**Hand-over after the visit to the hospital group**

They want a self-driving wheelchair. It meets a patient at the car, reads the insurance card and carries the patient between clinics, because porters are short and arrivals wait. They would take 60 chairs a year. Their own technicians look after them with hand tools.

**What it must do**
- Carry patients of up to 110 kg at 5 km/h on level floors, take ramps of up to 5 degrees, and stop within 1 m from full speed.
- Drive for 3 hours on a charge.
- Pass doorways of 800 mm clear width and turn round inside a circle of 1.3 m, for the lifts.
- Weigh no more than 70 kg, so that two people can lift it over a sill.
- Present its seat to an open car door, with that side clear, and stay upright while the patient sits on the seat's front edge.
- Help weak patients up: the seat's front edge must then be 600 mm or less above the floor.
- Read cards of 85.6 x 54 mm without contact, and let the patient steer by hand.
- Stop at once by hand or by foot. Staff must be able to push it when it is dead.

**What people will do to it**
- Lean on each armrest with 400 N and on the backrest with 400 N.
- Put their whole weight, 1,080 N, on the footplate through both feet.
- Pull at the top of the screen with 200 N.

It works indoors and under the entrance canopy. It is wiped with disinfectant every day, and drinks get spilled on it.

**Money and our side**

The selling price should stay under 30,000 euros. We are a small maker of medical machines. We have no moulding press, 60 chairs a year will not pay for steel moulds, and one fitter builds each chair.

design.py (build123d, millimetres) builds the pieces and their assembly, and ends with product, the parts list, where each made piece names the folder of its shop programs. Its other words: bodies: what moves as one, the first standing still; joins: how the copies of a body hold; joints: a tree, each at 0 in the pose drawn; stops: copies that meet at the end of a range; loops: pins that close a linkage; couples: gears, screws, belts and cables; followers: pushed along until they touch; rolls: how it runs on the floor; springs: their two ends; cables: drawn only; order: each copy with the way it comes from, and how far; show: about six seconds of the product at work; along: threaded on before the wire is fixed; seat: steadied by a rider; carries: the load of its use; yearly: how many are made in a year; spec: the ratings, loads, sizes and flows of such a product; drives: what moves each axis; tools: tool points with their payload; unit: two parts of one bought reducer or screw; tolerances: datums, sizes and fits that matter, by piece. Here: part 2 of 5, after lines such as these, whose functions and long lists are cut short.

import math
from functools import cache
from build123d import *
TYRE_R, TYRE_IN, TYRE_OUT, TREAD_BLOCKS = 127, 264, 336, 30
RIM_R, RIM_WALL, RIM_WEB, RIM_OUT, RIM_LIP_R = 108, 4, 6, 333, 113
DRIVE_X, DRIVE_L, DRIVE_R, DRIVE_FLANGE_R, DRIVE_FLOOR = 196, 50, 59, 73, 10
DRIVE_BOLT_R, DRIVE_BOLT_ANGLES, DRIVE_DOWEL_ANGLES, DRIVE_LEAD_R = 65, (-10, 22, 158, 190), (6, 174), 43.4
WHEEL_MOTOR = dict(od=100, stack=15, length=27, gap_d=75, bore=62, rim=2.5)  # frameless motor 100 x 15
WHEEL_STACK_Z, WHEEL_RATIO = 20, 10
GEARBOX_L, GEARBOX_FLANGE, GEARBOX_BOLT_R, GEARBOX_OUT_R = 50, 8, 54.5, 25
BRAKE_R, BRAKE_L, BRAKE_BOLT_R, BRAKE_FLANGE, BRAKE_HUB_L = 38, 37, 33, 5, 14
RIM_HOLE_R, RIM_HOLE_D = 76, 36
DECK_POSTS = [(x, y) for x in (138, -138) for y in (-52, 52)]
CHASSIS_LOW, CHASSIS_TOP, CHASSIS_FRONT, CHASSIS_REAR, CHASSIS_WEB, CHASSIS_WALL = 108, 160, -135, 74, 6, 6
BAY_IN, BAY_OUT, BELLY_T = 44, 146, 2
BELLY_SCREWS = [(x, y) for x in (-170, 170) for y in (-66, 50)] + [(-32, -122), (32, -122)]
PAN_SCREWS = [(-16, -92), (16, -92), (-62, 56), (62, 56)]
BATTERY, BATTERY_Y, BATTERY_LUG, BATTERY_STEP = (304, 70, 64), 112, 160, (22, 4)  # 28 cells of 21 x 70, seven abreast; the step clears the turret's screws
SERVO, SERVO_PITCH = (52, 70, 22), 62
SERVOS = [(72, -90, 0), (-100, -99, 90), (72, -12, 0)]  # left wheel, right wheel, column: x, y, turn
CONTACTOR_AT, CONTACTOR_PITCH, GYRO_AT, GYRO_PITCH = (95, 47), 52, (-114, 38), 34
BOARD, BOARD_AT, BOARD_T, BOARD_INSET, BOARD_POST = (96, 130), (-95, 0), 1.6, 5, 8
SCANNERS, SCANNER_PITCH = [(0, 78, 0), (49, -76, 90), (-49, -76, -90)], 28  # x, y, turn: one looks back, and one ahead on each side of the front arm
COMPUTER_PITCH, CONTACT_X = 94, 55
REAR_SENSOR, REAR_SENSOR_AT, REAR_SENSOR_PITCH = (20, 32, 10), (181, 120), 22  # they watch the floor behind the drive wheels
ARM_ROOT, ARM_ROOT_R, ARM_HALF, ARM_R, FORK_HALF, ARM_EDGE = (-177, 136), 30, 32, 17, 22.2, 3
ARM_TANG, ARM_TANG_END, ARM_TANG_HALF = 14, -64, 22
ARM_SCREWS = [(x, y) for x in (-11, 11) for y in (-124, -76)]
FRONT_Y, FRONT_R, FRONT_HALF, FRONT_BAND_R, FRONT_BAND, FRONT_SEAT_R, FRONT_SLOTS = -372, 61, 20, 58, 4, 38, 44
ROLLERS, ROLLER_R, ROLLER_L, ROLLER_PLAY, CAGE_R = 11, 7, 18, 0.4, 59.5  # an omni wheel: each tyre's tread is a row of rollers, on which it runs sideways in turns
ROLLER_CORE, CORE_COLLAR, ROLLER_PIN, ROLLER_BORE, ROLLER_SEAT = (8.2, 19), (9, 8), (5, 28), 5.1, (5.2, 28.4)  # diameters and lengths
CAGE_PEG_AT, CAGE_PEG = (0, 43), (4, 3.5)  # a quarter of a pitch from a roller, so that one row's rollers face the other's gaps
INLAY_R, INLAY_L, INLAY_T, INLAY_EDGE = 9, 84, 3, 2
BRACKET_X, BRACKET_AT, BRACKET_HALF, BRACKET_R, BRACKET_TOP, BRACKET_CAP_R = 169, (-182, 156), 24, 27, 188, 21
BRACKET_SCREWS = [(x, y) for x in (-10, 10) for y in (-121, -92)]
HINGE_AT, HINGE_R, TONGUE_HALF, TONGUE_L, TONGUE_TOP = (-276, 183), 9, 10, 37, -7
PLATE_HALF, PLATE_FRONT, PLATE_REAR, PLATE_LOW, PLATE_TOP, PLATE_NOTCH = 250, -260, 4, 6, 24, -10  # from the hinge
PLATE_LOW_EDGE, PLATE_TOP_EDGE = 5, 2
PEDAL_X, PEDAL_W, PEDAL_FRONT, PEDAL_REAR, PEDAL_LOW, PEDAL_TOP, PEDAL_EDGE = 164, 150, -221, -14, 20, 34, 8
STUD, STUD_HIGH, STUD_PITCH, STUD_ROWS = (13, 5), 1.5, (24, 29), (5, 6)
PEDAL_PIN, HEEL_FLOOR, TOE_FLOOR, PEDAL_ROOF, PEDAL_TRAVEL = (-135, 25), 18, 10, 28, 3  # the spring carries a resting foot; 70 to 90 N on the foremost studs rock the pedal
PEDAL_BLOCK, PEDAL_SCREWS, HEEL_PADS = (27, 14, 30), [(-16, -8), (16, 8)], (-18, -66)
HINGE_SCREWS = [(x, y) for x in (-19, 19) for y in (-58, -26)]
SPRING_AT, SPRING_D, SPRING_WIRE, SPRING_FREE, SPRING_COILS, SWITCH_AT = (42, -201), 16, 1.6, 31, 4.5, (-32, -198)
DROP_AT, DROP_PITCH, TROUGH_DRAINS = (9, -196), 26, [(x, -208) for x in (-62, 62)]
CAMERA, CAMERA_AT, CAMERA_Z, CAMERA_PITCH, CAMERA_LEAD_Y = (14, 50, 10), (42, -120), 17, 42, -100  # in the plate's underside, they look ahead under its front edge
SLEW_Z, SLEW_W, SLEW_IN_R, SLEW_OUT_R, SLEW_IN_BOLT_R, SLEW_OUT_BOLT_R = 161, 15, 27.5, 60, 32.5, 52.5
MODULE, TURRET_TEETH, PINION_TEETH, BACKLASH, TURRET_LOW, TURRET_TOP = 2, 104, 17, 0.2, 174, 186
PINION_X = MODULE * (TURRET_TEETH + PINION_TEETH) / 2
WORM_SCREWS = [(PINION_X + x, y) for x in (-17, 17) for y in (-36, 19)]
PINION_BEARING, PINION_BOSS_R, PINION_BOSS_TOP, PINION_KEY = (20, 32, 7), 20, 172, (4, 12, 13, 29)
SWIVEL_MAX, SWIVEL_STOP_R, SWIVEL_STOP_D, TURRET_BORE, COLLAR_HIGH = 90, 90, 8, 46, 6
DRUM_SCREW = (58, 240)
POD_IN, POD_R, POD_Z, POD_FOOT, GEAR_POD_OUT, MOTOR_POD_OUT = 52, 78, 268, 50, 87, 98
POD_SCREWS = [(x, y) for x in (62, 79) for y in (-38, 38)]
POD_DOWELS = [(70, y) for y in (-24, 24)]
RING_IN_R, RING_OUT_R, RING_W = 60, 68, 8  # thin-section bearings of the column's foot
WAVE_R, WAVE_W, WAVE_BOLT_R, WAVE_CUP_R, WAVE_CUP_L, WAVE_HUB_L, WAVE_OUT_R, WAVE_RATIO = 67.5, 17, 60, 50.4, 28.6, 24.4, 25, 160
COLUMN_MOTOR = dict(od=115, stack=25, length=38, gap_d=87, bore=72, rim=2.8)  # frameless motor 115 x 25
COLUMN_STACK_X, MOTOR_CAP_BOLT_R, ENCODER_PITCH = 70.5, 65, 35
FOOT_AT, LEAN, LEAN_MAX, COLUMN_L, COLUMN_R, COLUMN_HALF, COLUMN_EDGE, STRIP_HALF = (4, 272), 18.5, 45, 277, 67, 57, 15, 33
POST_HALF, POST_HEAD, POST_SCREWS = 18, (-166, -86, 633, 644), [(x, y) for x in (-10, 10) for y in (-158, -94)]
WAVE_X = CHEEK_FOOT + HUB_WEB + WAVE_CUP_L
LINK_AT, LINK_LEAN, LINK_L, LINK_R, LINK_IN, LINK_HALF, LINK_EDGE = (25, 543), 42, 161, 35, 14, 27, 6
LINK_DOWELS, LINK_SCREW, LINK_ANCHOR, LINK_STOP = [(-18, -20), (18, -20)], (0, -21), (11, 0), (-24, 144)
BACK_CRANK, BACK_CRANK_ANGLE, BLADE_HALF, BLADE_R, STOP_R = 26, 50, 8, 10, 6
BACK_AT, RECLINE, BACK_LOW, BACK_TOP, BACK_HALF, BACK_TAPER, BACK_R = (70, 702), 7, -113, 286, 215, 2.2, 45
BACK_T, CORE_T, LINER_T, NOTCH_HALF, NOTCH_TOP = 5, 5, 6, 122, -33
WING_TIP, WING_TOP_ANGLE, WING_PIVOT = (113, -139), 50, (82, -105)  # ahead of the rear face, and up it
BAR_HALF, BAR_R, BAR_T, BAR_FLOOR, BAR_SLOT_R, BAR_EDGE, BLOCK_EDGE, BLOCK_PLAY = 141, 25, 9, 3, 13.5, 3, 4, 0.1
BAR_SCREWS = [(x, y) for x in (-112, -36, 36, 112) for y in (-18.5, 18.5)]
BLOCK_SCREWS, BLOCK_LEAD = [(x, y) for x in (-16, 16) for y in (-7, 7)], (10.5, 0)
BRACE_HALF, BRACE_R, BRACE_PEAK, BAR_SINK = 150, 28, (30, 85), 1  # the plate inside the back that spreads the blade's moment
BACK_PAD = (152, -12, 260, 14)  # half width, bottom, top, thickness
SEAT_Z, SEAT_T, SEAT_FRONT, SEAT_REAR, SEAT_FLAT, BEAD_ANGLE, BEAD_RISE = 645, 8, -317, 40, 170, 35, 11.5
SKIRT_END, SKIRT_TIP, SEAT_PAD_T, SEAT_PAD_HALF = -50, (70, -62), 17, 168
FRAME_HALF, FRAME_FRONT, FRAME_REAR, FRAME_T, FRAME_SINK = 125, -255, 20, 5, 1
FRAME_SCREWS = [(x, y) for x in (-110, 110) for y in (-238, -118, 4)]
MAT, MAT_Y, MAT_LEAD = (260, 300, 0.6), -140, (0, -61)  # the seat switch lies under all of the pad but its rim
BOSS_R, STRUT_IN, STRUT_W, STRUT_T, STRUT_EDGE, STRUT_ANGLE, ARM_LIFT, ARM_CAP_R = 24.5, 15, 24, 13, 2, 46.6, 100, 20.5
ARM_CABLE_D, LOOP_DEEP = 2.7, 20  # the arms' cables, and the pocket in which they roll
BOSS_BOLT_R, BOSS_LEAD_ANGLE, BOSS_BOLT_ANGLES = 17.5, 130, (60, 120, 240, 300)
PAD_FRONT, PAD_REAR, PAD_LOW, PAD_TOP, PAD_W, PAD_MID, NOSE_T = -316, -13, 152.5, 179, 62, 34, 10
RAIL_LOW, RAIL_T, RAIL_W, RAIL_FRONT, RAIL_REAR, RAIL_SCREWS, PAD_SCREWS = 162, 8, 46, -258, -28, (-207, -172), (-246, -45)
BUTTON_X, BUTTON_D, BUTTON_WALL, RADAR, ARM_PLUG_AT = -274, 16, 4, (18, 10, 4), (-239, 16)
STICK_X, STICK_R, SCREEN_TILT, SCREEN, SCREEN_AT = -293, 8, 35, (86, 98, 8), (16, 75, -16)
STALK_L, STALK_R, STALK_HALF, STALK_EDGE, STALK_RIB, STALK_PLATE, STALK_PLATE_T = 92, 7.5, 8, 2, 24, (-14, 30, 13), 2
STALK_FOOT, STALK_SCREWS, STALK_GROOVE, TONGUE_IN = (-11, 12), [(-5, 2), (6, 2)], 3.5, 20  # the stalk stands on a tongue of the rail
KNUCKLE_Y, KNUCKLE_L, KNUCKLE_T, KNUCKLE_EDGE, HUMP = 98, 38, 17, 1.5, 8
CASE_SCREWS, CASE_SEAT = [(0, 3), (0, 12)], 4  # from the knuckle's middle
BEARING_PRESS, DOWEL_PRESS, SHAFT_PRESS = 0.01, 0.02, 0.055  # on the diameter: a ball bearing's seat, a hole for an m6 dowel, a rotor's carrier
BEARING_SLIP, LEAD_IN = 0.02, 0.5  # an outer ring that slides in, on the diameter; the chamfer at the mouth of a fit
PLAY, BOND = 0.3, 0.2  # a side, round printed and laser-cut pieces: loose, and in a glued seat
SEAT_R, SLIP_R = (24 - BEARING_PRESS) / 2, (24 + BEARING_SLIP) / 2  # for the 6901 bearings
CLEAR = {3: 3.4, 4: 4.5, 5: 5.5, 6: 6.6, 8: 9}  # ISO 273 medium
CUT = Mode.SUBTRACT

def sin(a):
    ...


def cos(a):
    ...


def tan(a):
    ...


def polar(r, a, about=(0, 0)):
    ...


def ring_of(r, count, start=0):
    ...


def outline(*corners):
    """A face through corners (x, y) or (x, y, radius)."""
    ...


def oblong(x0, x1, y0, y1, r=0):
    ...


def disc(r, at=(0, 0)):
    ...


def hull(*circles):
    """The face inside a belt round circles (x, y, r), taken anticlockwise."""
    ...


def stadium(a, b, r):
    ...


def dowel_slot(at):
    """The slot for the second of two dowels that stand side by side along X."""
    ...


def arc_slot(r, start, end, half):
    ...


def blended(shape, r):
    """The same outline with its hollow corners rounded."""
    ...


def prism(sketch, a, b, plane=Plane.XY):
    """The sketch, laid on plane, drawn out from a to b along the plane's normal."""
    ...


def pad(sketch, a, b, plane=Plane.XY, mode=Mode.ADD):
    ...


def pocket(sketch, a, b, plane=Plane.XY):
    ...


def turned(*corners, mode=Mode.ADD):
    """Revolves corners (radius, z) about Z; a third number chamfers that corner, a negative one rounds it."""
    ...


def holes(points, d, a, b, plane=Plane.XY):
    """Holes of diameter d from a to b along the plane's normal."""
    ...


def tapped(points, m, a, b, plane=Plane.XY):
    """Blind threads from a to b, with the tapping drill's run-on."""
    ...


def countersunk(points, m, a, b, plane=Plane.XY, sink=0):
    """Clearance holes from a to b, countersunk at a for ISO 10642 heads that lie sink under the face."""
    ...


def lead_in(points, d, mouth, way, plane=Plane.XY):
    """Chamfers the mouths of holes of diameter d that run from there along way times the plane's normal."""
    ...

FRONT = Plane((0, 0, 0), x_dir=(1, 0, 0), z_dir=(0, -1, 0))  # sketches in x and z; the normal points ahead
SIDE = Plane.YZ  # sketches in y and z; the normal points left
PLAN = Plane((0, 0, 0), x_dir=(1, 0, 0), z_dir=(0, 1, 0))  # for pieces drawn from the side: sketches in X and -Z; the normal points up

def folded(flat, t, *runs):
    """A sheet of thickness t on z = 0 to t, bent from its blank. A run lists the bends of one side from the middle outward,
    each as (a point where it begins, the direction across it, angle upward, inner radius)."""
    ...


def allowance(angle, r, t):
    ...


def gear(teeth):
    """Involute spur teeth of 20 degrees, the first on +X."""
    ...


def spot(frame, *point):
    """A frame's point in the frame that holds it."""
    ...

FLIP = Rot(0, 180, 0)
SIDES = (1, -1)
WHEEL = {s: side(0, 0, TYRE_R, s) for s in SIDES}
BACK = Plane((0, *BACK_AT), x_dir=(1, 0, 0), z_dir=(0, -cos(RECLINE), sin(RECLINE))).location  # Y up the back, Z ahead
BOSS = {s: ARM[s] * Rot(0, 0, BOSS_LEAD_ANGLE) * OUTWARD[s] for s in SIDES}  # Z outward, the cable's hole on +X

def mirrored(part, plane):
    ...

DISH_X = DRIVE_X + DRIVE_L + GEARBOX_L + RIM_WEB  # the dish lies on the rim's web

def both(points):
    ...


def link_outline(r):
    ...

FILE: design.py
def make_left_link_strip():
    r = LINK_R - 0.5
    with BuildPart() as strip:
        pad((link_outline(r) - link_outline(r - 3)) & outline((-40, 3), (0, 3), (0, -8.5), (40, -8.5), (40, 250), (-40, 250)), 0.1, LINK_IN)
        pad(link_outline(r - 1) & oblong(-40, 40, LINK_L - 44, 250), LINK_IN - 2.5, LINK_IN)
        holes([(0, LINK_L)], 2 * BLADE_R + 2, 0, LINK_IN)
        holes([LINK_STOP], 2 * (STOP_R + PLAY), 0, LINK_IN)
        pocket(oblong(-LINK_IN + 2.5, LINK_IN - 2.5, LINK_L - 26, 260, 8), -50, 50, Plane((0, 0, 0), x_dir=(0, 0, 1), z_dir=(-1, 0, 0)))
    return strip.part


def make_right_link_strip():
    return mirrored(make_left_link_strip(), Plane.XY)


# ---- Seat
def seat_blank():
    r = SEAT_T
    second = SEAT_FLAT + allowance(BEAD_ANGLE, r, SEAT_T) + BEAD_RISE
    skirt = second + allowance(90 + BEAD_ANGLE, r, SEAT_T)
    half = [(skirt + 3, SEAT_FRONT), (skirt + SKIRT_TIP[0], SKIRT_TIP[1] - 10, 4), (skirt + SKIRT_TIP[0], SKIRT_TIP[1], 4), (skirt + 2, SKIRT_END), (SEAT_FLAT - 2, SKIRT_END, 1.5), (SEAT_FLAT - 2, SEAT_REAR, 20)]
    blank = outline(*half, *[(-c[0], *c[1:]) for c in half[::-1]]) - oblong(-31, 31, POST_HEAD[0] - 13, POST_HEAD[1] + 13, 9) - disc(4, MAT_LEAD)
    return blank, [[((s * SEAT_FLAT, 0), 90 - 90 * s, BEAD_ANGLE, r), ((s * second, 0), 90 - 90 * s, -90 - BEAD_ANGLE, r)] for s in SIDES]


def make_seat_shell():
    blank, runs = seat_blank()
    with BuildPart() as shell:
        add(folded(blank, SEAT_T, *runs))
        countersunk(FRAME_SCREWS, 5, SEAT_T, -1, sink=FRAME_SINK)
    return shell.part


def cushion(sketch, thick, edge):
    """Moulded foam under a sprayed polyurethane skin, which is sealed and wipes clean."""
    with BuildPart() as foam:
        extrude(sketch, amount=thick, dir=(0, 0, 1), taper=3)
        fillet(foam.faces().sort_by(Axis.Z)[-1].edges(), edge)
    return foam.part


def make_seat_pad():
    return cushion(oblong(-SEAT_PAD_HALF + 1, SEAT_PAD_HALF - 1, SEAT_FRONT + 3, SEAT_REAR - 3, 26), SEAT_PAD_T, 11)


# ---- Backrest: a rolled shell, a foam core that carries the cables, and a liner
def back_blank(depth, t):
    """The blank of the layer that lies depth inside the rear face; its bends; and a function that lays a point (ahead, up) of the left wing flat."""
    r = BACK_R - depth - t
    length = allowance(90, r, t)
    across = Pos(BACK_HALF, BACK_LOW) * Rot(0, 0, BACK_TAPER) * Pos(-BACK_R, 0)
    on_wing = lambda f, v: spot(across, length + f - BACK_R, (v - BACK_LOW) / cos(BACK_TAPER), 0)[:2]
    high = (BACK_TOP - BACK_LOW) / cos(BACK_TAPER)
    top_left, corner = spot(across, 0, high, 0)[:2], spot(across, length * WING_TOP_ANGLE / 90, high + 1, 0)[:2]
    leaves = spot(across, length, 288, 0)[:2]  # where the wing's edge runs into the roll
    half = [(NOTCH_HALF, NOTCH_TOP, 12), (NOTCH_HALF, BACK_LOW - 2, 5), spot(across, 0, 0, 0)[:2], spot(across, length, -3, 0)[:2], (*on_wing(*WING_TIP), 6), leaves, corner, top_left]
    blank = outline(*half, *[(-c[0], *c[1:]) for c in half[::-1]])
    start = spot(across, 0, 0, 0)[:2]
    return blank, [[((s * start[0], start[1]), 90 - s * (90 - BACK_TAPER), 90, r)] for s in SIDES], on_wing


def boss_holes(on_wing, angles):
    """Where the pivot's holes at these angles from its cable hole lie in a blank."""
    points = [spot(BACK.inverse() * BOSS[1], *polar(BOSS_BOLT_R, a), 0) for a in angles]
    return [on_wing(f, v) for x, v, f in points]


def discs(r, points):
    return [disc(r, p) for p in points]


def back_shell_blank():
    blank, runs, on_wing = back_blank(0, BACK_T)
    cuts = discs(CLEAR[6] / 2, both(boss_holes(on_wing, BOSS_BOLT_ANGLES))) + discs(3, both(boss_holes(on_wing, [0]) + [BLOCK_LEAD])) + discs(8.1, both([on_wing(*WING_PIVOT)]))
    return blank.cut(*cuts, *discs(CLEAR[4] / 2, BAR_SCREWS), *discs(CLEAR[6] / 2, BLOCK_SCREWS)), runs


def make_back_shell():
    blank, runs = back_shell_blank()
    with BuildPart() as shell:
        add(folded(blank, BACK_T, *runs))
    return shell.part


def brace_outline(more=0):
    half = [(BRACE_HALF + more, -BRACE_R - more, 12), (BRACE_HALF + more, BRACE_R + more, 20), (BRACE_PEAK[0], BRACE_PEAK[1] + more, 30)]
    return outline(*half, *[(-x, y, r) for x, y, r in half[::-1]])


def make_back_brace():
    with BuildPart() as brace:
        pad(brace_outline(), 0, CORE_T)
        for s in SIDES:  # the cables' grooves lie where the blade's moment bends it least
            pocket(stadium((s * (BLOCK_LEAD[0] - 0.5), 0), (s * (BRACE_HALF + 5), 0), 1.75), 0, 2.8)
        countersunk(BAR_SCREWS, 4, CORE_T, -1, sink=BAR_SINK)
        countersunk(BLOCK_SCREWS, 6, CORE_T, -1)
    return brace.part


def core_channel():
    """The left cable's way through the core's blank; a web of foam beside the brace holds the cable down."""
    on_wing = back_blank(BACK_T, CORE_T)[2]
    return [(BRACE_HALF + 9, -1), on_wing(BACK_R + 12, -62), on_wing(WING_PIVOT[0] - 2, -70), *boss_holes(on_wing, [0])]


def back_core_blank():
    blank, runs, on_wing = back_blank(BACK_T, CORE_T)
    way = core_channel()
    cuts = [stadium((s * a[0], a[1]), (s * b[0], b[1]), 4) for a, b in zip(way, way[1:]) for s in SIDES]
    return blank.cut(*cuts, brace_outline(1), *discs(5.6, both(boss_holes(on_wing, BOSS_BOLT_ANGLES)))), runs


def make_back_core():
    blank, runs = back_core_blank()
    with BuildPart() as core:
        add(folded(blank, CORE_T, *runs))
    return core.part


def back_liner_blank():
    blank, runs, on_wing = back_blank(BACK_T + CORE_T, LINER_T)
    return blank.cut(*discs(15 + PLAY, both([on_wing(*WING_PIVOT)]))), runs


def make_back_liner():
    blank, runs = back_liner_blank()
    with BuildPart() as liner:
        add(folded(blank, LINER_T, *runs))
    return liner.part


def make_liner_ring():
    with BuildPart() as ring:
        turned((0, 0), (15, 0), (15, LINER_T + 1.5, -1), (11.5, LINER_T + 1.5, -1), (11.5, 1.5), (0, 1.5))
    return ring.part


def make_back_pad():
    w, low, top, thick = BACK_PAD
    half = [(0, low + 9), (w - 44, low - 2, 50), (w, low + 30, 45), (w, top - 45, 70), (w - 42, top + 3, 50), (0, top - 9)]
    return cushion(outline((*half[0], 500), *half[1:-1], (*half[-1], 500), *[(-c[0], *c[1:]) for c in half[-2:0:-1]]), thick, 11)


def make_back_bar():
    end = BAR_HALF - BAR_R
    with BuildPart() as bar:
        pad(stadium((-end, 0), (end, 0), BAR_R), 0, BAR_T)
        pocket(stadium((-end, 0), (end, 0), BAR_SLOT_R), BAR_FLOOR, BAR_T)
        fillet(bar.faces().sort_by(Axis.Z)[-1].edges(), BAR_EDGE)
        tapped(BAR_SCREWS, 4, 0, 6.2)
        holes(BLOCK_SCREWS, CLEAR[6], 0, BAR_FLOOR)
        holes(both([BLOCK_LEAD]), 6, 0, BAR_FLOOR)
    return bar.part


# ---- Armrests
def pad_outline(less):
    return oblong(PAD_FRONT + less, PAD_REAR - less, -PAD_MID - PAD_W / 2 + less, -PAD_MID + PAD_W / 2 - less, 16 - less)


def nose_outline(play):
    return (pad_outline(2 - 3 * bool(play)) - pad_outline(6)) & oblong(PAD_FRONT - 5, PAD_FRONT + 22 + play, -100, 100)


def arm_pad(button):
    mid, stick, flank_z = (PAD_LOW + PAD_TOP) / 2, [(STICK_X, -PAD_MID)], PAD_MID + PAD_W / 2
    with BuildPart() as arm:
        pad(pad_outline(0), PAD_LOW, PAD_TOP, PLAN)
        fillet(arm.edges().group_by(Axis.Y)[0] + arm.edges().group_by(Axis.Y)[-1], 6)
        pocket(nose_outline(PLAY), mid - NOSE_T / 2 - PLAY, mid + NOSE_T / 2 + PLAY, PLAN)
        pocket(oblong(RAIL_FRONT - 1, RAIL_REAR + 1, -PAD_MID - RAIL_W / 2 - 0.5, -PAD_MID + RAIL_W / 2 + 0.5, 5), PAD_LOW, RAIL_LOW + RAIL_T, PLAN)
        pocket(oblong(STICK_X - 12, RAIL_FRONT + 5, -PAD_MID - 13, -PAD_MID + 13, 3), PAD_LOW, PAD_TOP - 4, PLAN)
        pocket(oblong(PAD_FRONT + 5, STICK_X, -PAD_MID - RADAR[0] / 2 - 1, -PAD_MID + RADAR[0] / 2 + 1), mid - NOSE_T / 2 - PLAY, mid + NOSE_T / 2 + PLAY, PLAN)
        if button:
            pocket(oblong(BUTTON_X - 12, BUTTON_X + 12, BUTTON_WALL - flank_z, -PAD_MID, 1), PAD_LOW, PAD_TOP - 2.5, PLAN)
            holes([(BUTTON_X, mid)], BUTTON_D + 2 * BOND, PAD_MID, flank_z)
            pocket(oblong(STICK_X + STALK_FOOT[0] - 1, RAIL_FRONT + 8, -PAD_MID, TONGUE_IN + 0.5 - PAD_MID, 3), PAD_LOW, RAIL_LOW + RAIL_T, PLAN)
            pocket(stalk_window().moved(Pos(*stick[0])), PAD_LOW, PAD_TOP, PLAN)
        else:
            holes(stick, 2 * STICK_R, PAD_LOW, PAD_TOP, PLAN)
        holes([(x, -STRUT_IN - STRUT_W / 2) for x in RAIL_SCREWS], 12, PAD_LOW, RAIL_LOW + RAIL_T + 4, PLAN)
        holes([(x, -PAD_MID) for x in PAD_SCREWS], 5, PAD_LOW, RAIL_LOW + RAIL_T + 7, PLAN)
    return arm.part


def make_left_arm_pad():
    return arm_pad(False)


def make_right_arm_pad():
    return mirrored(arm_pad(True), Plane.XY)


def make_nose_insert():
    with BuildPart() as nose:
        pad(nose_outline(0).moved(Pos(0, PAD_MID)), -NOSE_T / 2, NOSE_T / 2)
    return nose.part


def strut_outline():
    rise = lambda y, s: (-y * tan(STRUT_ANGLE) + s * STRUT_T / 2 / cos(STRUT_ANGLE), y)
    toe = RAIL_SCREWS[0] - 9
    bar = outline(rise(0, -1), rise(0, 1), (*rise(RAIL_LOW, 1), 0), (toe, RAIL_LOW), (toe, PAD_LOW + 1), (*rise(PAD_LOW + 1, -1), 8))
    return blended(bar + disc(BOSS_R), 8)

def make_left_strut():
    top, way = STRUT_IN + STRUT_W, 90 + STRUT_ANGLE
    with BuildPart() as strut:
        pad(strut_outline(), STRUT_IN, top)
        fillet(strut.edges().group_by(Axis.Z)[0] + strut.edges().group_by(Axis.Z)[-1], STRUT_EDGE)
        holes([(0, 0)], 23, 0, top)
        lead_in([(0, 0)], 23, STRUT_IN, 1)
        pocket(arc_slot(BOSS_BOLT_R, BOSS_LEAD_ANGLE + 180, BOSS_LEAD_ANGLE + 180 + ARM_LIFT, 4.02), STRUT_IN, STRUT_IN + 12)
        pocket(arc_slot(BOSS_BOLT_R, BOSS_LEAD_ANGLE - 4, BOSS_LEAD_ANGLE + ARM_LIFT, 4.02), STRUT_IN, STRUT_IN + LOOP_DEEP)  # room for the cable's rolling loop
        pocket(stadium(polar(BOSS_BOLT_R, way), polar(RAIL_LOW / cos(STRUT_ANGLE) + 4, way), 2.5), STRUT_IN, STRUT_IN + 5)  # the cable's groove
        holes([(RAIL_SCREWS[0], -STRUT_IN - STRUT_W / 2)], 6, RAIL_LOW, PAD_LOW, PLAN)
        tapped([(RAIL_SCREWS[1], -STRUT_IN - STRUT_W / 2)], 6, RAIL_LOW, RAIL_LOW - 8.5, PLAN)
    return strut.part


def make_right_strut():
    return mirrored(make_left_strut(), Plane.XY)


def make_arm_cap():
    with BuildPart() as cap:
        turned((CLEAR[6] / 2, 0), (ARM_CAP_R, 0), (ARM_CAP_R, 6, 1.5), (12, 6, 1.5), (12, 2), (CLEAR[6] / 2, 2))
    return cap.part


PAD_FACE = Rot(0, 0, -SCREEN_TILT)  # the pad's top, in the stalk's frame
STALK_SOLE = RAIL_LOW + RAIL_T - PAD_TOP


def stalk_window():
    return oblong(STALK_FOOT[0] - PLAY, STALK_FOOT[1] + PLAY, -STALK_HALF - PLAY, STALK_HALF + PLAY, 1.5)


def stalk_outline(sole):
    """From the side, with a foot that goes square through the pad down to sole."""
    level = lambda x, y: spot(PAD_FACE, x, y, 0)[:2]
    (front, rear), knee = STALK_FOOT, (-STALK_R - STALK_FOOT[0] * cos(SCREEN_TILT)) / sin(SCREEN_TILT)
    rib = level(rear, knee)[0]
    return outline(level(front, sole), level(rear, sole), (*level(rear, knee), 4), (rib, STALK_RIB, 4), (STALK_R, STALK_RIB + 6, 4),
                   (STALK_R, STALK_L + STALK_R, STALK_R), (-STALK_R, STALK_L + STALK_R, STALK_R), (*level(front, knee), 4))


def make_stalk():
    pad_top = Plane(PAD_FACE * PLAN.location)
    with BuildPart() as stalk:
        pad(stalk_outline(STALK_SOLE - 10), -STALK_HALF, STALK_HALF)
        fillet(stalk.edges().group_by(Axis.Z)[0] + stalk.edges().group_by(Axis.Z)[-1], STALK_EDGE)
        split(bisect_by=pad_top.offset(STALK_SOLE))
        holes([(0, STALK_L)], CLEAR[6], -STALK_HALF, STALK_HALF)
        tapped([(x, -z) for x, z in STALK_SCREWS], 5, STALK_SOLE, 0, pad_top)
        pocket(stadium((0, -20), (0, SCREEN_AT[1] - 3), STALK_GROOVE / 2), -STALK_HALF, STALK_GROOVE - STALK_HALF)  # the screen's cable
    return stalk.part


def make_stalk_plate():
    front, rear, half = STALK_PLATE
    with BuildPart() as plate:
        pad(oblong(front, rear, -half, half, 6) - stalk_window(), 0, STALK_PLATE_T)
    return plate.part


def knuckle_outline():
    end = KNUCKLE_L / 2 - STALK_HALF
    return stadium((0, -end), (0, end), STALK_HALF)


def make_knuckle():
    """Carries the screen on z = 0; one screw clamps it to the stalk's head."""
    with BuildPart() as knuckle:
        pad(knuckle_outline(), -KNUCKLE_T, 0)
        fillet(knuckle.faces().sort_by(Axis.Z)[0].edges(), KNUCKLE_EDGE)
        holes([(STALK_L - KNUCKLE_Y, HUMP - SCREEN_AT[0])], 6, -STALK_HALF, STALK_HALF, SIDE)
        tapped(CASE_SCREWS, 4, 0, -10)
    return knuckle.part


def make_screen_case():
    (w, h, t), seat = SCREEN, Pos(0, KNUCKLE_Y - SCREEN_AT[1])
    screws = [spot(seat, *p, 0)[:2] for p in CASE_SCREWS]
    with BuildPart() as case:
        pad(oblong(-w / 2, w / 2, -h / 2, h / 2, 7), 0, t)
        fillet(case.faces().sort_by(Axis.Z)[0].edges(), 2)
        loft([oblong(-28, 28, -22, h / 2 - 3, 16), oblong(-STALK_HALF - 1, STALK_HALF + 1, -KNUCKLE_L / 2 - 1, KNUCKLE_L / 2 + 1, STALK_HALF).moved(seat * Pos(0, 0, -HUMP))])
        pocket(oblong(2 - w / 2, w / 2 - 2, 2 - h / 2, h / 2 - 2, 5), 2, t)
        pocket(stadium(*screws, 4.3), CASE_SEAT - HUMP, 2)
        holes(screws, CLEAR[4], -HUMP, 2)
        holes([(0, 0)], 6, -HUMP, 2)  # the cable
    return case.part


# ---- Chassis and front arm
DRIVE_BOLTS, DRIVE_DOWELS = ([polar(DRIVE_BOLT_R, a) for a in angles] for angles in (DRIVE_BOLT_ANGLES, DRIVE_DOWEL_ANGLES))
BRAKE_BOLTS = ring_of(BRAKE_BOLT_R, 3, 90)
WEB_Z = CHASSIS_TOP - CHASSIS_WEB
SERVO_SCREWS = [polar(s * SERVO_PITCH / 2, 90 + turn, (x, y)) for x, y, turn in SERVOS for s in SIDES]
CONTACTOR_SCREWS = [(CONTACTOR_AT[0] + s * CONTACTOR_PITCH / 2, CONTACTOR_AT[1]) for s in SIDES]
BOARD_HOLES = [(sx * (BOARD[0] / 2 - BOARD_INSET), sy * (BOARD[1] / 2 - BOARD_INSET)) for sx in SIDES for sy in SIDES]
BOARD_SCREWS = [(BOARD_AT[0] + x, BOARD_AT[1] + y) for x, y in BOARD_HOLES]
BRACKET_BOLTS = [(s * BRACKET_X + x, y) for s in SIDES for x, y in BRACKET_SCREWS]
SLEW_IN_BOLTS, SLEW_OUT_BOLTS = ring_of(SLEW_IN_BOLT_R, 8, 22.5), ring_of(SLEW_OUT_BOLT_R, 8, 22.5)
WEB_HOLES, WEB_HOLE_D = [(118, -114), (-55, -108)], 16
GYRO_SCREWS = [(GYRO_AT[0], GYRO_AT[1] + s * GYRO_PITCH / 2) for s in SIDES]
SWIVEL_STOPS = [polar(SWIVEL_STOP_R, s * (SWIVEL_MAX + 2 * math.degrees(math.asin(SWIVEL_STOP_D / 2 / SWIVEL_STOP_R))) - 90) for s in SIDES]
SPINE_Z, NOTCH_Z, BRAKE_BAY = CHASSIS_TOP - 14, 132, 42
SPINE_HALF, SPINE_NOSE = BAY_IN - 4, 36  # the bay under the swivel is round ahead, so that its ribs widen into the front arm's seat
PINION_SEAT, PINION_LOW = PINION_BEARING[1] - BEARING_PRESS, PINION_BOSS_TOP - PINION_BEARING[2]  # for a 6804 bearing


def make_chassis():
    front, rear, end = CHASSIS_FRONT + CHASSIS_WALL, CHASSIS_REAR - CHASSIS_WALL, DRIVE_X - BRAKE_L - 7
    half = [(DRIVE_X, CHASSIS_FRONT, 2), (DRIVE_X, -BRAKE_BAY), (end, -BRAKE_BAY, 9), (end, BRAKE_BAY, 9), (DRIVE_X, BRAKE_BAY), (DRIVE_X, CHASSIS_REAR, 2)]
    with BuildPart() as chassis:
        pad(outline(*half, *[(-c[0], *c[1:]) for c in half[::-1]]), CHASSIS_LOW, CHASSIS_TOP)
        pad(disc(SLEW_IN_R + 13), CHASSIS_TOP, SLEW_Z)
        pad(disc(SLEW_IN_R - 0.03), SLEW_Z, SLEW_Z + 3)
        pad(disc(PINION_BOSS_R, (PINION_X, 0)), CHASSIS_TOP, PINION_BOSS_TOP)
        for s in SIDES:
            pocket(oblong(s * BAY_IN, s * BAY_OUT, front, rear, 6.5), CHASSIS_LOW, WEB_Z)
            pocket(oblong(s * (BAY_OUT + 6), s * (DRIVE_X - 6), front, -78, 6.5), CHASSIS_LOW, CHASSIS_TOP - 20)
        pocket(outline((-SPINE_HALF, -SPINE_HALF, SPINE_NOSE), (SPINE_HALF, -SPINE_HALF, SPINE_NOSE), (SPINE_HALF, rear, 6.5), (-SPINE_HALF, rear, 6.5)), CHASSIS_LOW, SPINE_Z)
        pocket(oblong(-ARM_TANG_HALF - 0.3, ARM_TANG_HALF + 0.3, CHASSIS_FRONT - 10, ARM_TANG_END + 4, 6.5), CHASSIS_LOW, ARM_ROOT[1] + ARM_TANG)
        pocket(oblong(-BAY_IN - 10, BAY_IN + 10, -48, 36, 6.5), CHASSIS_LOW, NOTCH_Z)  # cable ways through the ribs
        for s in SIDES:
            pocket(oblong(s * (BAY_OUT - 10), s * (end + 14), -30, 30, 6.5), CHASSIS_LOW, NOTCH_Z)
        pocket(oblong(-BAY_IN + 12, BAY_IN - 12, rear - 10, CHASSIS_REAR + 10, 6.5), CHASSIS_LOW, NOTCH_Z + 8)
        holes([(0, 0)], 40, CHASSIS_LOW, SLEW_Z + 3)
        holes(SLEW_IN_BOLTS, CLEAR[5], CHASSIS_LOW, SLEW_Z)
        holes([(PINION_X, 0)], 29, WEB_Z, PINION_BOSS_TOP)
        holes([(PINION_X, 0)], PINION_SEAT, PINION_LOW, PINION_BOSS_TOP)
        lead_in([(PINION_X, 0)], PINION_SEAT, PINION_BOSS_TOP, -1)
        holes(SWIVEL_STOPS, SWIVEL_STOP_D - DOWEL_PRESS, WEB_Z, CHASSIS_TOP)
        holes(WORM_SCREWS, CLEAR[4], WEB_Z, CHASSIS_TOP)
        holes(ARM_SCREWS, CLEAR[8], SPINE_Z, CHASSIS_TOP)
        holes(ARM_SCREWS, 14.5, CHASSIS_TOP - 3.5, CHASSIS_TOP)
        holes(BRACKET_BOLTS, 8, CHASSIS_TOP - 20, CHASSIS_TOP)
        holes(DECK_POSTS, 5, WEB_Z, CHASSIS_TOP)
        holes(SERVO_SCREWS + CONTACTOR_SCREWS, 4, WEB_Z, CHASSIS_TOP)
        holes(BOARD_SCREWS + GYRO_SCREWS, 3, WEB_Z, CHASSIS_TOP)
        holes(WEB_HOLES, WEB_HOLE_D, WEB_Z, CHASSIS_TOP)  # cables to the upper side
        tapped(BELLY_SCREWS, 4, CHASSIS_LOW, CHASSIS_LOW + 10)
        for s in SIDES:
            tapped(DRIVE_BOLTS, 6, DRIVE_X, DRIVE_X - 13, Plane(WHEEL[s]))
            holes(DRIVE_DOWELS, 6, DRIVE_X, DRIVE_X - 9, Plane(WHEEL[s]))
    return chassis.part


def collar(d, deep, wall):
    """Stands round a cable hole and keeps spills from running down it."""
    r = d / 2 - BOND
    with BuildPart() as piece:
        turned((r - wall, -deep), (r, -deep), (r, 0), (r + 2, 0), (r + 2, COLLAR_HIGH, -1), (r - wall, COLLAR_HIGH, -1))
    return piece.part


def make_web_collar():
    return collar(WEB_HOLE_D, CHASSIS_WEB, 1)


def make_bore_collar():
    return collar(TURRET_BORE, CHASSIS_WEB, 2)


BATTERY_SCREWS = [(s * BATTERY_LUG, BATTERY_Y + y) for s in SIDES for y in (-20, 20)]
SCANNER = [Pos(x, y, CHASSIS_LOW - BELLY_T) * Rot(0, 0, turn) * FLIP for x, y, turn in SCANNERS]
SCANNER_SCREWS = [spot(frame, s * SCANNER_PITCH / 2, -SCANNER_PITCH / 2, 0)[:2] for frame in SCANNER for s in SIDES]
COMPUTER_SCREWS = [(s * COMPUTER_PITCH / 2, -14) for s in SIDES]
REAR_SENSOR_HOLES = [(0, s * REAR_SENSOR_PITCH / 2) for s in SIDES]
UNIT_SCREWS = SCANNER_SCREWS + COMPUTER_SCREWS + both([(REAR_SENSOR_AT[0], REAR_SENSOR_AT[1] + y) for x, y in REAR_SENSOR_HOLES])


def make_belly_plate():
    with BuildPart() as plate:
        pad(oblong(2 - DRIVE_X, DRIVE_X - 2, -146, 148, 12).cut(*(oblong(s * (DRIVE_X - BRAKE_L - 7), s * 220, -BRAKE_BAY + 2, BRAKE_BAY - 2, 6) for s in SIDES)), 0, BELLY_T)
        holes(BELLY_SCREWS, CLEAR[4], 0, BELLY_T)
        holes(BATTERY_SCREWS, CLEAR[5], 0, BELLY_T)
        holes(UNIT_SCREWS, CLEAR[3], 0, BELLY_T)
        holes(PAN_SCREWS, 5.4, 0, BELLY_T)
        pocket(oblong(-34, 34, 24, 54, 8), 0, BELLY_T)  # cables from the pan
        holes(both([REAR_SENSOR_AT]), 8, 0, BELLY_T)  # and from the rear sensors
    return plate.part


AXLE_AT = (FRONT_Y - ARM_ROOT[0], FRONT_R - ARM_ROOT[1])
ARM_SLOPE = math.degrees(math.atan2(-AXLE_AT[1], -AXLE_AT[0]))


def arm_outline():
    return blended(stadium(AXLE_AT, (0, 0), ARM_R) + disc(ARM_ROOT_R), 10.5)


def make_front_arm():
    with BuildPart() as arm:
        pad(arm_outline(), -ARM_HALF, ARM_HALF)
        fillet(arm.edges().group_by(Axis.Z)[0] + arm.edges().group_by(Axis.Z)[-1], ARM_EDGE)
        pad(blended(arm_outline() + oblong(0, ARM_TANG_END - ARM_ROOT[0], -ARM_TANG, ARM_TANG, 5), 10.5), -ARM_TANG_HALF, ARM_TANG_HALF)
        pocket(oblong(AXLE_AT[0] - 40, AXLE_AT[0] + FRONT_R + 5, -FORK_HALF, FORK_HALF, 8.5), -120, 20, PLAN)
        for s in SIDES:
            pocket(stadium(AXLE_AT, polar(INLAY_L, ARM_SLOPE, AXLE_AT), INLAY_R), s * (ARM_HALF - INLAY_T + 1), s * ARM_HALF)
        holes([AXLE_AT], 12, -ARM_HALF, ARM_HALF)
        lead_in([AXLE_AT], 12, ARM_HALF - INLAY_T + 1, -1)
        tapped([(y - ARM_ROOT[0], x) for x, y in ARM_SCREWS], 8, ARM_TANG, ARM_TANG - 18, PLAN)
    return arm.part


def make_arm_inlay():
    with BuildPart() as inlay:
        with BuildSketch():
            SlotCenterPoint((INLAY_L / 2, 0), (0, 0), 2 * (INLAY_R - PLAY))
        extrude(amount=INLAY_T)
        fillet(inlay.faces().sort_by(Axis.Z)[-1].edges(), INLAY_EDGE)
    return inlay.part


FRONT_HUB_HALF = FORK_HALF - 1.2  # a shim and 0.2 of play on each side


def spoke_windows():
    window = outline((4, 19.5, 3.5), (19.5, 4, 3.5), (35, 4, 3.5), (32, 17, 20), (17, 32, 20), (4, 35, 3.5))
    return [window.moved(Rot(0, 0, 10 + 90 * k)) for k in range(4)]


def make_front_hub():
    h, b = FRONT_HUB_HALF, FRONT_BAND
    half = [(SEAT_R, h - 6), (SEAT_R, h, 0.4), (15.5, h, 0.5), (15.5, b + 2), (FRONT_SEAT_R - PLAY, b + 2, 0.4), (FRONT_SEAT_R - PLAY, b), (FRONT_BAND_R, b, 0.5)]
    with BuildPart() as hub:
        turned((10, h - 6), *half, *[(c[0], -c[1], *c[2:]) for c in half[::-1]], (10, 6 - h))
        for window in spoke_windows():
            pocket(window, -h, h)
        holes([CAGE_PEG_AT], CLEAR[CAGE_PEG[0]], -b, b)
    return hub.part


def make_front_spacer():  # between the bearings' inner rings
    half = FRONT_HUB_HALF - 6
    with BuildPart() as spacer:
        turned((6.1, -half, 0.4), (7.5, -half), (7.5, half), (6.1, half, 0.4))
    return spacer.part


ROLLER_AT = (FRONT_R - ROLLER_R, 0, ROLLER_R + ROLLER_PLAY)  # in a row's frame, whose Z runs outward from the hub's band; cage and tyre meet at this height
ROLLER_TURNS = [Rot(0, 0, 360 * k / ROLLERS) for k in range(ROLLERS)]


def roller_bays():
    """The room of one row's rollers, and the seats of their pins."""
    r, _, z = ROLLER_AT
    half, (d, length) = ROLLER_CORE[1] / 2 + ROLLER_PLAY, ROLLER_SEAT
    room = outline((r - z, -1), (FRONT_R, -1), (FRONT_R, FRONT_HALF), (r, FRONT_HALF), (r, 2 * z), (r - z, 2 * z, z))  # the flank covers a roller as far as its axis
    bay = prism(room, -half, half, FRONT) + prism(disc(d / 2, (r, z)), -length / 2, length / 2, FRONT)
    return [bay.moved(turn) for turn in ROLLER_TURNS]


def make_roller_cage():  # the inner half of a tyre; the corners that a 2 mm ball cutter leaves in both halves clear rollers and pins
    z, (peg, length) = ROLLER_AT[2], CAGE_PEG
    with BuildPart() as cage:
        turned((FRONT_SEAT_R, 0), (CAGE_R, 0, -2.5), (CAGE_R, z), (FRONT_SEAT_R, z))
        add(roller_bays(), mode=CUT)
        pad(disc(peg / 2, CAGE_PEG_AT), -length, 0)
        chamfer(cage.faces().sort_by(Axis.Z)[0].edges(), LEAD_IN)
    return cage.part


def make_front_tyre():
    z, w = ROLLER_AT[2], FRONT_HALF - FRONT_BAND
    with BuildPart() as tyre:
        turned((FRONT_SEAT_R, z), (CAGE_R, z), (CAGE_R, w, -7), (FRONT_SEAT_R, w, 2))
        add([prism(oblong(42, 51.5, -1.3, 1.3), w - 3, w).rotate(Axis.Z, 360 * k / FRONT_SLOTS) for k in range(FRONT_SLOTS)], mode=CUT)
        add(roller_bays(), mode=CUT)
    return tyre.part


def core_profile():
    """A sleeve with a collar, which keys the tread."""
    r, half, collar, shoulder = (v / 2 for v in (*ROLLER_CORE, *CORE_COLLAR))
    end = [(0, half), (r, half), (r, shoulder), (collar, shoulder)]
    return [*end, *[(x, -z) for x, z in end[::-1]]]


@cache
def make_roller_core():  # runs greased on its pin; its ends stand proud of the tread and take the end thrust
    half = ROLLER_CORE[1] / 2
    with BuildPart() as core:
        turned(*core_profile())
        holes([(0, 0)], ROLLER_BORE, -half, half)
        lead_in([(0, 0)], ROLLER_BORE, half, -1)
    return core.part


@cache
def make_front_roller():  # polyurethane of 60 Shore D, moulded over the core; its flank is an arc of the wheel's rim
    with BuildPart() as roller:
        with BuildSketch(Plane.XZ):
            with Locations(Pos(-ROLLER_AT[0], 0) * Rot(0, 0, 180)):
                Circle(FRONT_R)
            Rectangle(FRONT_R, ROLLER_L, align=(Align.MIN, Align.CENTER), mode=Mode.INTERSECT)
        revolve(axis=Axis.Z)
        turned(*core_profile(), mode=CUT)
    return roller.part


# ---- Footplate
EAR_AT = (HINGE_AT[0] - BRACKET_AT[0], HINGE_AT[1] - BRACKET_AT[1])
BRACKET_LEAD = 19


def make_bracket():
    top, seat, end = BRACKET_TOP - BRACKET_AT[1], CHASSIS_TOP - BRACKET_AT[1], -82 - BRACKET_AT[0]
    under = hull((*EAR_AT, HINGE_R), (0, 0, BRACKET_R)) & oblong(-200, 0, -60, top)
    body = outline((EAR_AT[0], top), (EAR_AT[0], EAR_AT[1]), (0, 1 - BRACKET_R), (0, -BRACKET_R), (12, -BRACKET_R, 8.5), (14, -39, 2), (26, -39, 2), (26, seat, 8.5), (end, seat), (end, top, 4))
    screws = [(y - BRACKET_AT[0], -x) for x, y in BRACKET_SCREWS]
    with BuildPart() as bracket:
        pad(blended(under + body + disc(HINGE_R, EAR_AT), 8.5), -BRACKET_HALF, BRACKET_HALF)
        pocket(oblong(EAR_AT[0] - 20, EAR_AT[0] + TONGUE_L + 6, -TONGUE_HALF - 0.3, TONGUE_HALF + 0.3, 6.3), -40, EAR_AT[1] + TONGUE_TOP, PLAN)
        pocket(oblong(EAR_AT[0] - 20, EAR_AT[0] + 15.5, -TONGUE_HALF - 0.3, TONGUE_HALF + 0.3, 3.2), -40, 50, PLAN)
        holes([EAR_AT], 8 - DOWEL_PRESS, -BRACKET_HALF, BRACKET_HALF)
        for s in SIDES:
            holes([(0, 0)], 2 * BRACKET_CAP_R, s * (BRACKET_HALF - 1), s * BRACKET_HALF)
        holes([(0, 0)], 30, -BRACKET_HALF, BRACKET_HALF)
        holes(screws, CLEAR[8], seat, top, PLAN)
        holes(screws, 14, top - 14, top, PLAN)
        for s in SIDES:  # the pedal's cable takes the inner groove
            pocket(stadium((EAR_AT[0] + 20, s * BRACKET_LEAD), (40, s * BRACKET_LEAD), 2.5), top - 6, top, PLAN)
    return bracket.part


def make_bracket_cap():
    with BuildPart() as cap:
        turned((0, 0), (BRACKET_CAP_R - PLAY, 0), (BRACKET_CAP_R - PLAY, 3.5, -2), (0, 3.5))
    return cap.part


def make_hinge_cap():
    with BuildPart() as cap:
        with BuildSketch():
            Circle(PLATE_LOW - 0.2)
        extrude(amount=1)
    return cap.part


def make_foot_hinge():
    tail = outline((-24, PLATE_LOW), (-24, -2), (-16, -2, 6.5), (-6, -14, 6), (8, -19, 12), (TONGUE_L, TONGUE_TOP - 8, 3), (TONGUE_L, TONGUE_TOP), (9, TONGUE_TOP, 6.3), (9, 6, 5), (-5, 9, 6.3), (-5, 21), (PLATE_NOTCH + 0.3, 21), (PLATE_NOTCH + 0.3, PLATE_LOW, 0))
    with BuildPart() as hinge:
        pad(oblong(-66, PLATE_NOTCH - 1, -2, PLATE_LOW), -29, 29)
        pad(tail, -TONGUE_HALF, TONGUE_HALF)
        holes([(0, 0)], 10, -TONGUE_HALF, TONGUE_HALF)
        countersunk([(y, x) for x, y in HINGE_SCREWS], 6, -2, PLATE_LOW, PLAN)
    return hinge.part


HINGE_BOLTS = [(s * BRACKET_X + x, y) for s in SIDES for x, y in HINGE_SCREWS]
SWITCH_SCREWS = [(s * PEDAL_X + SWITCH_AT[0] + x, SWITCH_AT[1]) for s in SIDES for x in (-14, 14)]
PEDAL_BOLTS = [(s * PEDAL_X + x, PEDAL_PIN[0] + y) for s in SIDES for x, y in PEDAL_SCREWS]
DROP_SCREWS = [(s * PEDAL_X + DROP_AT[0] + x * DROP_PITCH / 2, DROP_AT[1]) for s in SIDES for x in SIDES]
CAMERA_SCREWS = both([(CAMERA_AT[0] + s * CAMERA_PITCH / 2, CAMERA_AT[1]) for s in SIDES])
PEDAL_LEAD_X, HOLLOW_X = BRACKET_X - 38, PEDAL_X - PEDAL_W / 2 - 7


def plate_outline():
    return outline((PLATE_HALF, PLATE_FRONT, 50), (PLATE_HALF, PLATE_REAR, 28), (-PLATE_HALF, PLATE_REAR, 28), (-PLATE_HALF, PLATE_FRONT, 50))


def make_footplate():
    notch = BRACKET_HALF + 2
    with BuildPart() as plate:
        pad(plate_outline(), PLATE_LOW, PLATE_TOP)
        fillet(plate.edges().group_by(Axis.Z)[0], PLATE_LOW_EDGE)
        fillet(plate.edges().group_by(Axis.Z)[-1], PLATE_TOP_EDGE)
        for s in SIDES:
            pocket(oblong(s * BRACKET_X - notch, s * BRACKET_X + notch, PLATE_NOTCH, PLATE_REAR + 10, 3.2), PLATE_LOW, PLATE_TOP)
            near, far = s * (PEDAL_X - PEDAL_W / 2 - 1), s * (PEDAL_X + PEDAL_W / 2 + 1)
            pocket(oblong(near, far, PEDAL_FRONT - 1, PEDAL_REAR + 1, 21), HEEL_FLOOR, PLATE_TOP)
            pocket(oblong(near, far, PEDAL_FRONT - 1, -70, 21), TOE_FLOOR, PLATE_TOP)
            pocket(stadium((s * PEDAL_LEAD_X, -80), (s * PEDAL_LEAD_X, 10), 3.5), HEEL_FLOOR - 5, PLATE_TOP)  # the pedal's cable
            holes([(s * PEDAL_X + SPRING_AT[0], SPRING_AT[1])], SPRING_D + 0.5, TOE_FLOOR - 1.5, TOE_FLOOR)
            holes([(s * PEDAL_X + x, y) for x, y in (DROP_AT, *TROUGH_DRAINS)], 9, PLATE_LOW, TOE_FLOOR)  # the drop sensor's window, and drains
            pocket(oblong(s * 3, s * HOLLOW_X, PLATE_FRONT + 8, PLATE_REAR - 10, 12), PLATE_LOW, CAMERA_Z)
            for ends in ((PLATE_FRONT + 8, CAMERA_AT[1] - CAMERA[0] / 2), (CAMERA_AT[1] + CAMERA[0] / 2, PLATE_REAR - 10)):  # a rib stays for the camera
                pocket(oblong(s * 3, s * HOLLOW_X, *ends, 12), CAMERA_Z, PLATE_TOP - 3)
            pocket(stadium((s * (HOLLOW_X - 6), CAMERA_LEAD_Y), (s * (HOLLOW_X + 13), CAMERA_LEAD_Y), 3.5), PLATE_LOW, TOE_FLOOR + 4)  # its cable's way into the pedal's trough
        tapped(CAMERA_SCREWS, 3, CAMERA_Z, CAMERA_Z + 4)
        holes(HINGE_BOLTS, 6, PLATE_LOW, PLATE_TOP)
        countersunk(PEDAL_BOLTS, 5, PLATE_LOW, TOE_FLOOR)
        holes(SWITCH_SCREWS + DROP_SCREWS, 3, PLATE_LOW, TOE_FLOOR)
    return plate.part


def make_pedal_block():
    w, d, top = PEDAL_BLOCK
    with BuildPart() as block:
        pad(oblong(-w, w, -d, d, 3), TOE_FLOOR, top)
        holes(PEDAL_SCREWS, 5, TOE_FLOOR, top)
        holes([(0, PEDAL_PIN[1])], 6 - DOWEL_PRESS, -w, w, SIDE)
    return block.part


@cache
def tread():
    with BuildSketch(mode=Mode.PRIVATE) as studs:
        with Locations((0, (PEDAL_FRONT + PEDAL_REAR) / 2)), GridLocations(*STUD_PITCH, *STUD_ROWS):
            Rectangle(*STUD, rotation=45)
    return studs.sketch


def make_pedal():
    w, toe = PEDAL_W / 2, PEDAL_FRONT + 9
    with BuildPart() as pedal:
        pad(oblong(-w, w, PEDAL_FRONT, PEDAL_REAR, 20), PEDAL_LOW, PEDAL_TOP)
        fillet(pedal.faces().sort_by(Axis.Z)[-1].edges(), PEDAL_EDGE)
        pad(tread(), PEDAL_TOP, PEDAL_TOP + STUD_HIGH)
        for s in SIDES:
            for ends in ((PEDAL_PIN[0] + 23, -76), (SWITCH_AT[1] + 16, PEDAL_PIN[0] - 23)):
                pocket(oblong(s * 22, s * (w - 14), *ends, 10.5), PEDAL_LOW, PEDAL_TOP - 4)
            for y in HEEL_PADS:  # the upper stop
                pad(oblong(s * 42, s * 56, y - 2.5, y + 2.5), HEEL_FLOOR, PEDAL_LOW)
        pocket(Pos(*SWITCH_AT) * oblong(-20, 20, -9, 9, 4), PEDAL_LOW, PEDAL_ROOF - 3)
        pocket(Pos(0, PEDAL_PIN[0]) * oblong(-PEDAL_BLOCK[0] - PLAY, PEDAL_BLOCK[0] + PLAY, -PEDAL_BLOCK[1] - 1.5, PEDAL_BLOCK[1] + 1.5, 3.2), PEDAL_LOW, PEDAL_BLOCK[2] + 1.2)
        pad(oblong(-30, 30, toe - 3, toe + 3), TOE_FLOOR + (PEDAL_PIN[0] - toe + 3) * tan(PEDAL_TRAVEL), PEDAL_LOW)  # toe: the lower stop
        holes([SPRING_AT], SPRING_D + 1, PEDAL_LOW, PEDAL_ROOF)
        holes([PEDAL_PIN], 6.3, -w, w, SIDE)
    return pedal.part

# ---- Wheel drive
def make_drive_housing():
    bore = WHEEL_MOTOR["od"] / 2 + 0.025
    with BuildPart() as housing:
        turned((10, 0), (DRIVE_FLANGE_R, 0, 0.5), (DRIVE_FLANGE_R, DRIVE_FLOOR, 0.4), (DRIVE_R, DRIVE_FLOOR), (DRIVE_R, DRIVE_L, 0.5), (bore, DRIVE_L, 0.7), (bore, WHEEL_STACK_Z), (bore - 1.5, WHEEL_STACK_Z),
               (bore - 1.5, DRIVE_FLOOR), (SEAT_R, DRIVE_FLOOR, 0.4), (SEAT_R, DRIVE_FLOOR - 6), (10, DRIVE_FLOOR - 6))
        pad(hull((0, 0, DRIVE_R + 0.5), (70, -8, 12), (70, 70, 12), (-70, 70, 12), (-70, -8, 12)), 0, DRIVE_L, mode=Mode.INTERSECT)  # ground clearance
        holes(DRIVE_BOLTS, CLEAR[6], 0, DRIVE_FLOOR)
        holes(DRIVE_DOWELS[:1], 6, 0, DRIVE_FLOOR)
        pocket(dowel_slot(DRIVE_DOWELS[1]), 0, DRIVE_FLOOR)
        holes([(x, -y) for x, y in BRAKE_BOLTS], 4, 0, DRIVE_FLOOR)
        holes([(0, DRIVE_LEAD_R)], 10, 0, DRIVE_FLOOR)
        tapped(ring_of(GEARBOX_BOLT_R, 6), 5, DRIVE_L, DRIVE_L - 10)
    return housing.part


def keyway(width, d, a, b):
    """A seat for a DIN 6885 key, on +Y."""
    pocket(stadium((0, -a - width / 2), (0, -b + width / 2), width / 2), d / 2 - 0.6 * width, d, PLAN)


WHEEL_KEYS = [(3, 10, -18, -6), (4, 12, 48, 62)]  # width, shaft, from, to


def make_wheel_shaft():
    low, high, tight = -BRAKE_FLANGE - BRAKE_HUB_L - 2, DRIVE_L + 15, (15 + SHAFT_PRESS) / 2
    with BuildPart() as shaft:
        turned((0, low), (4.99, low, 0.5), (4.99, DRIVE_FLOOR - 7), (6.003, DRIVE_FLOOR - 7, 0.3), (6.003, DRIVE_FLOOR), (tight, DRIVE_FLOOR, 0.4), (tight, DRIVE_L - 4, 0.5), (5.99, DRIVE_L - 4), (5.99, high, 0.5), (0, high))
        for key in WHEEL_KEYS:
            keyway(*key)
    return shaft.part


def rotor_carrier(motor, bore):
    r, length = motor["bore"] / 2 - 0.02, motor["stack"] + 4
    with BuildPart() as carrier:
        turned((bore / 2, -2, 0.4), (r + 2, -2), (r + 2, 0), (r, 0), (r, length, 0.5), (r - 4, length), (r - 4, 12), (bore / 2, 12, 0.4))
    return carrier.part


def make_wheel_carrier():
    return rotor_carrier(WHEEL_MOTOR, 15)


def make_column_carrier():
    return rotor_carrier(COLUMN_MOTOR, 14)


def make_rim():
    x, inner = DISH_X - RIM_WEB, RIM_R - RIM_WALL
    with BuildPart() as rim:
        turned((12.5, 0, 0.5), (inner, 0), (inner, TYRE_IN - x), (RIM_LIP_R - 1, TYRE_IN - x, 0.5), (RIM_LIP_R - 1, TYRE_IN + 3 - x), (RIM_R, TYRE_IN + 3 - x), (RIM_R, RIM_OUT - x, 0.7), (inner + 1.5, RIM_OUT - x), (inner + 1.5, RIM_WEB), (12.5, RIM_WEB))
        holes(ring_of(GEARBOX_OUT_R, 8), CLEAR[6], 0, RIM_WEB)
        holes(ring_of(RIM_HOLE_R, 8, 22.5), RIM_HOLE_D, 0, RIM_WEB)
    return rim.part


# ---- Turret
POD_BOLTS = [(s * x, y) for s in SIDES for x, y in POD_SCREWS]
POD_PINS = [(s * x, y) for s in SIDES for x, y in POD_DOWELS]
POD_DOWEL_FLOOR = TURRET_TOP - FOOT_AT[1] + 9


def make_turret_plate():
    with BuildPart() as plate:
        pad(gear(TURRET_TEETH), 0, TURRET_TOP - TURRET_LOW)
        holes([(0, 0)], 2 * SLEW_OUT_R + 0.06, 0, SLEW_Z + SLEW_W - TURRET_LOW)
        holes([(0, 0)], 90, 0, SLEW_Z + SLEW_W - TURRET_LOW + 2)
        holes([(0, 0)], TURRET_BORE, 0, TURRET_TOP)
        holes(SLEW_OUT_BOLTS, 5, 0, TURRET_TOP)
        holes(POD_BOLTS, CLEAR[8], 0, TURRET_TOP)
        holes(POD_BOLTS, 14, 0, 3)
        holes(POD_PINS, 6 - DOWEL_PRESS, 0, TURRET_TOP)
        holes([(0, -SWIVEL_STOP_R)], SWIVEL_STOP_D - DOWEL_PRESS, 0, TURRET_TOP)
    return plate.part


def make_pinion():
    width, d, low, top = *PINION_KEY[:2], TURRET_LOW - PINION_LOW, TURRET_TOP - PINION_LOW - 1
    journal = (PINION_BEARING[0] + 0.012) / 2  # m5
    with BuildPart() as pinion:
        turned((d / 2, 0, 0.4), (journal, 0, 0.3), (journal, PINION_BEARING[2]), (11.3, PINION_BEARING[2]), (11.3, low), (d / 2, low))
        pad(gear(PINION_TEETH) - disc(d / 2), low, top)
        pocket(oblong(0, d / 2 + 0.45 * width, -width / 2, width / 2), 0, top)
    return pinion.part


def pod_outline():
    """Both housings of the column's foot, seen from the left; the foot's axis is the origin."""
    y, low, top = -FOOT_AT[0], TURRET_TOP - FOOT_AT[1], POD_Z - FOOT_AT[1]
    return outline((y - POD_FOOT, low), (y + POD_FOOT, low), (y + POD_R, low + 44, 20), (y + POD_R, top + POD_R, POD_R - 0.001), (y - POD_R, top + POD_R, POD_R - 0.001), (y - POD_R, low + 44, 20))


def pod_dowels(s):
    return [(y - FOOT_AT[0], -s * x) for x, y in POD_DOWELS]


def pod_holes(s):
    tapped([(y - FOOT_AT[0], -s * x) for x, y in POD_SCREWS], 8, TURRET_TOP - FOOT_AT[1], TURRET_TOP - FOOT_AT[1] + 15, PLAN)
    in_slot, in_hole = pod_dowels(s)
    holes([in_hole], 6, TURRET_TOP - FOOT_AT[1], POD_DOWEL_FLOOR, PLAN)
    lead_in([in_hole], 6, TURRET_TOP - FOOT_AT[1], 1, PLAN)
    pocket(dowel_slot(in_slot), TURRET_TOP - FOOT_AT[1], POD_DOWEL_FLOOR, PLAN)
    lead_in([(0, 0)], 2 * RING_OUT_R + BEARING_SLIP, s * POD_IN, s)
    for way in SIDES:
        tapped([(DRUM_SCREW[1] - FOOT_AT[1], s * DRUM_SCREW[0])], 4, way * POD_R - FOOT_AT[0], way * (POD_R - 8) - FOOT_AT[0], SIDE)


def make_gear_housing():
    with BuildPart() as housing:
        pad(pod_outline(), POD_IN, GEAR_POD_OUT)
        holes([(0, 0)], 2 * RING_OUT_R + BEARING_SLIP, POD_IN, POD_IN + RING_W)
        holes([(0, 0)], 2 * RING_OUT_R - 5, POD_IN, POD_IN + RING_W + 3.5)
        holes([(0, 0)], 2 * WAVE_CUP_R + 4, POD_IN, GEAR_POD_OUT)
        holes([(0, 0)], 2 * WAVE_R + 0.04, WAVE_X, GEAR_POD_OUT)
        lead_in([(0, 0)], 2 * WAVE_R + 0.04, GEAR_POD_OUT, -1)
        tapped(ring_of(WAVE_BOLT_R, 12), 6, WAVE_X, WAVE_X - 12)
        pod_holes(1)
    return housing.part


def make_motor_housing():
    with BuildPart() as housing:
        pad(pod_outline(), -MOTOR_POD_OUT, -POD_IN)
        holes([(0, 0)], 2 * RING_OUT_R + BEARING_SLIP, -POD_IN, -POD_IN - RING_W)
        holes([(0, 0)], 2 * RING_OUT_R - 5, -POD_IN, -POD_IN - RING_W - 3.5)
        holes([(0, 0)], COLUMN_MOTOR["od"] - 3, -POD_IN, -MOTOR_POD_OUT)
        holes([(0, 0)], COLUMN_MOTOR["od"] + 0.05, -COLUMN_STACK_X, -MOTOR_POD_OUT)
        lead_in([(0, 0)], COLUMN_MOTOR["od"] + 0.05, -MOTOR_POD_OUT, 1)
        tapped(ring_of(MOTOR_CAP_BOLT_R, 6), 5, -MOTOR_POD_OUT, 10 - MOTOR_POD_OUT)
        pod_holes(-1)
    return housing.part
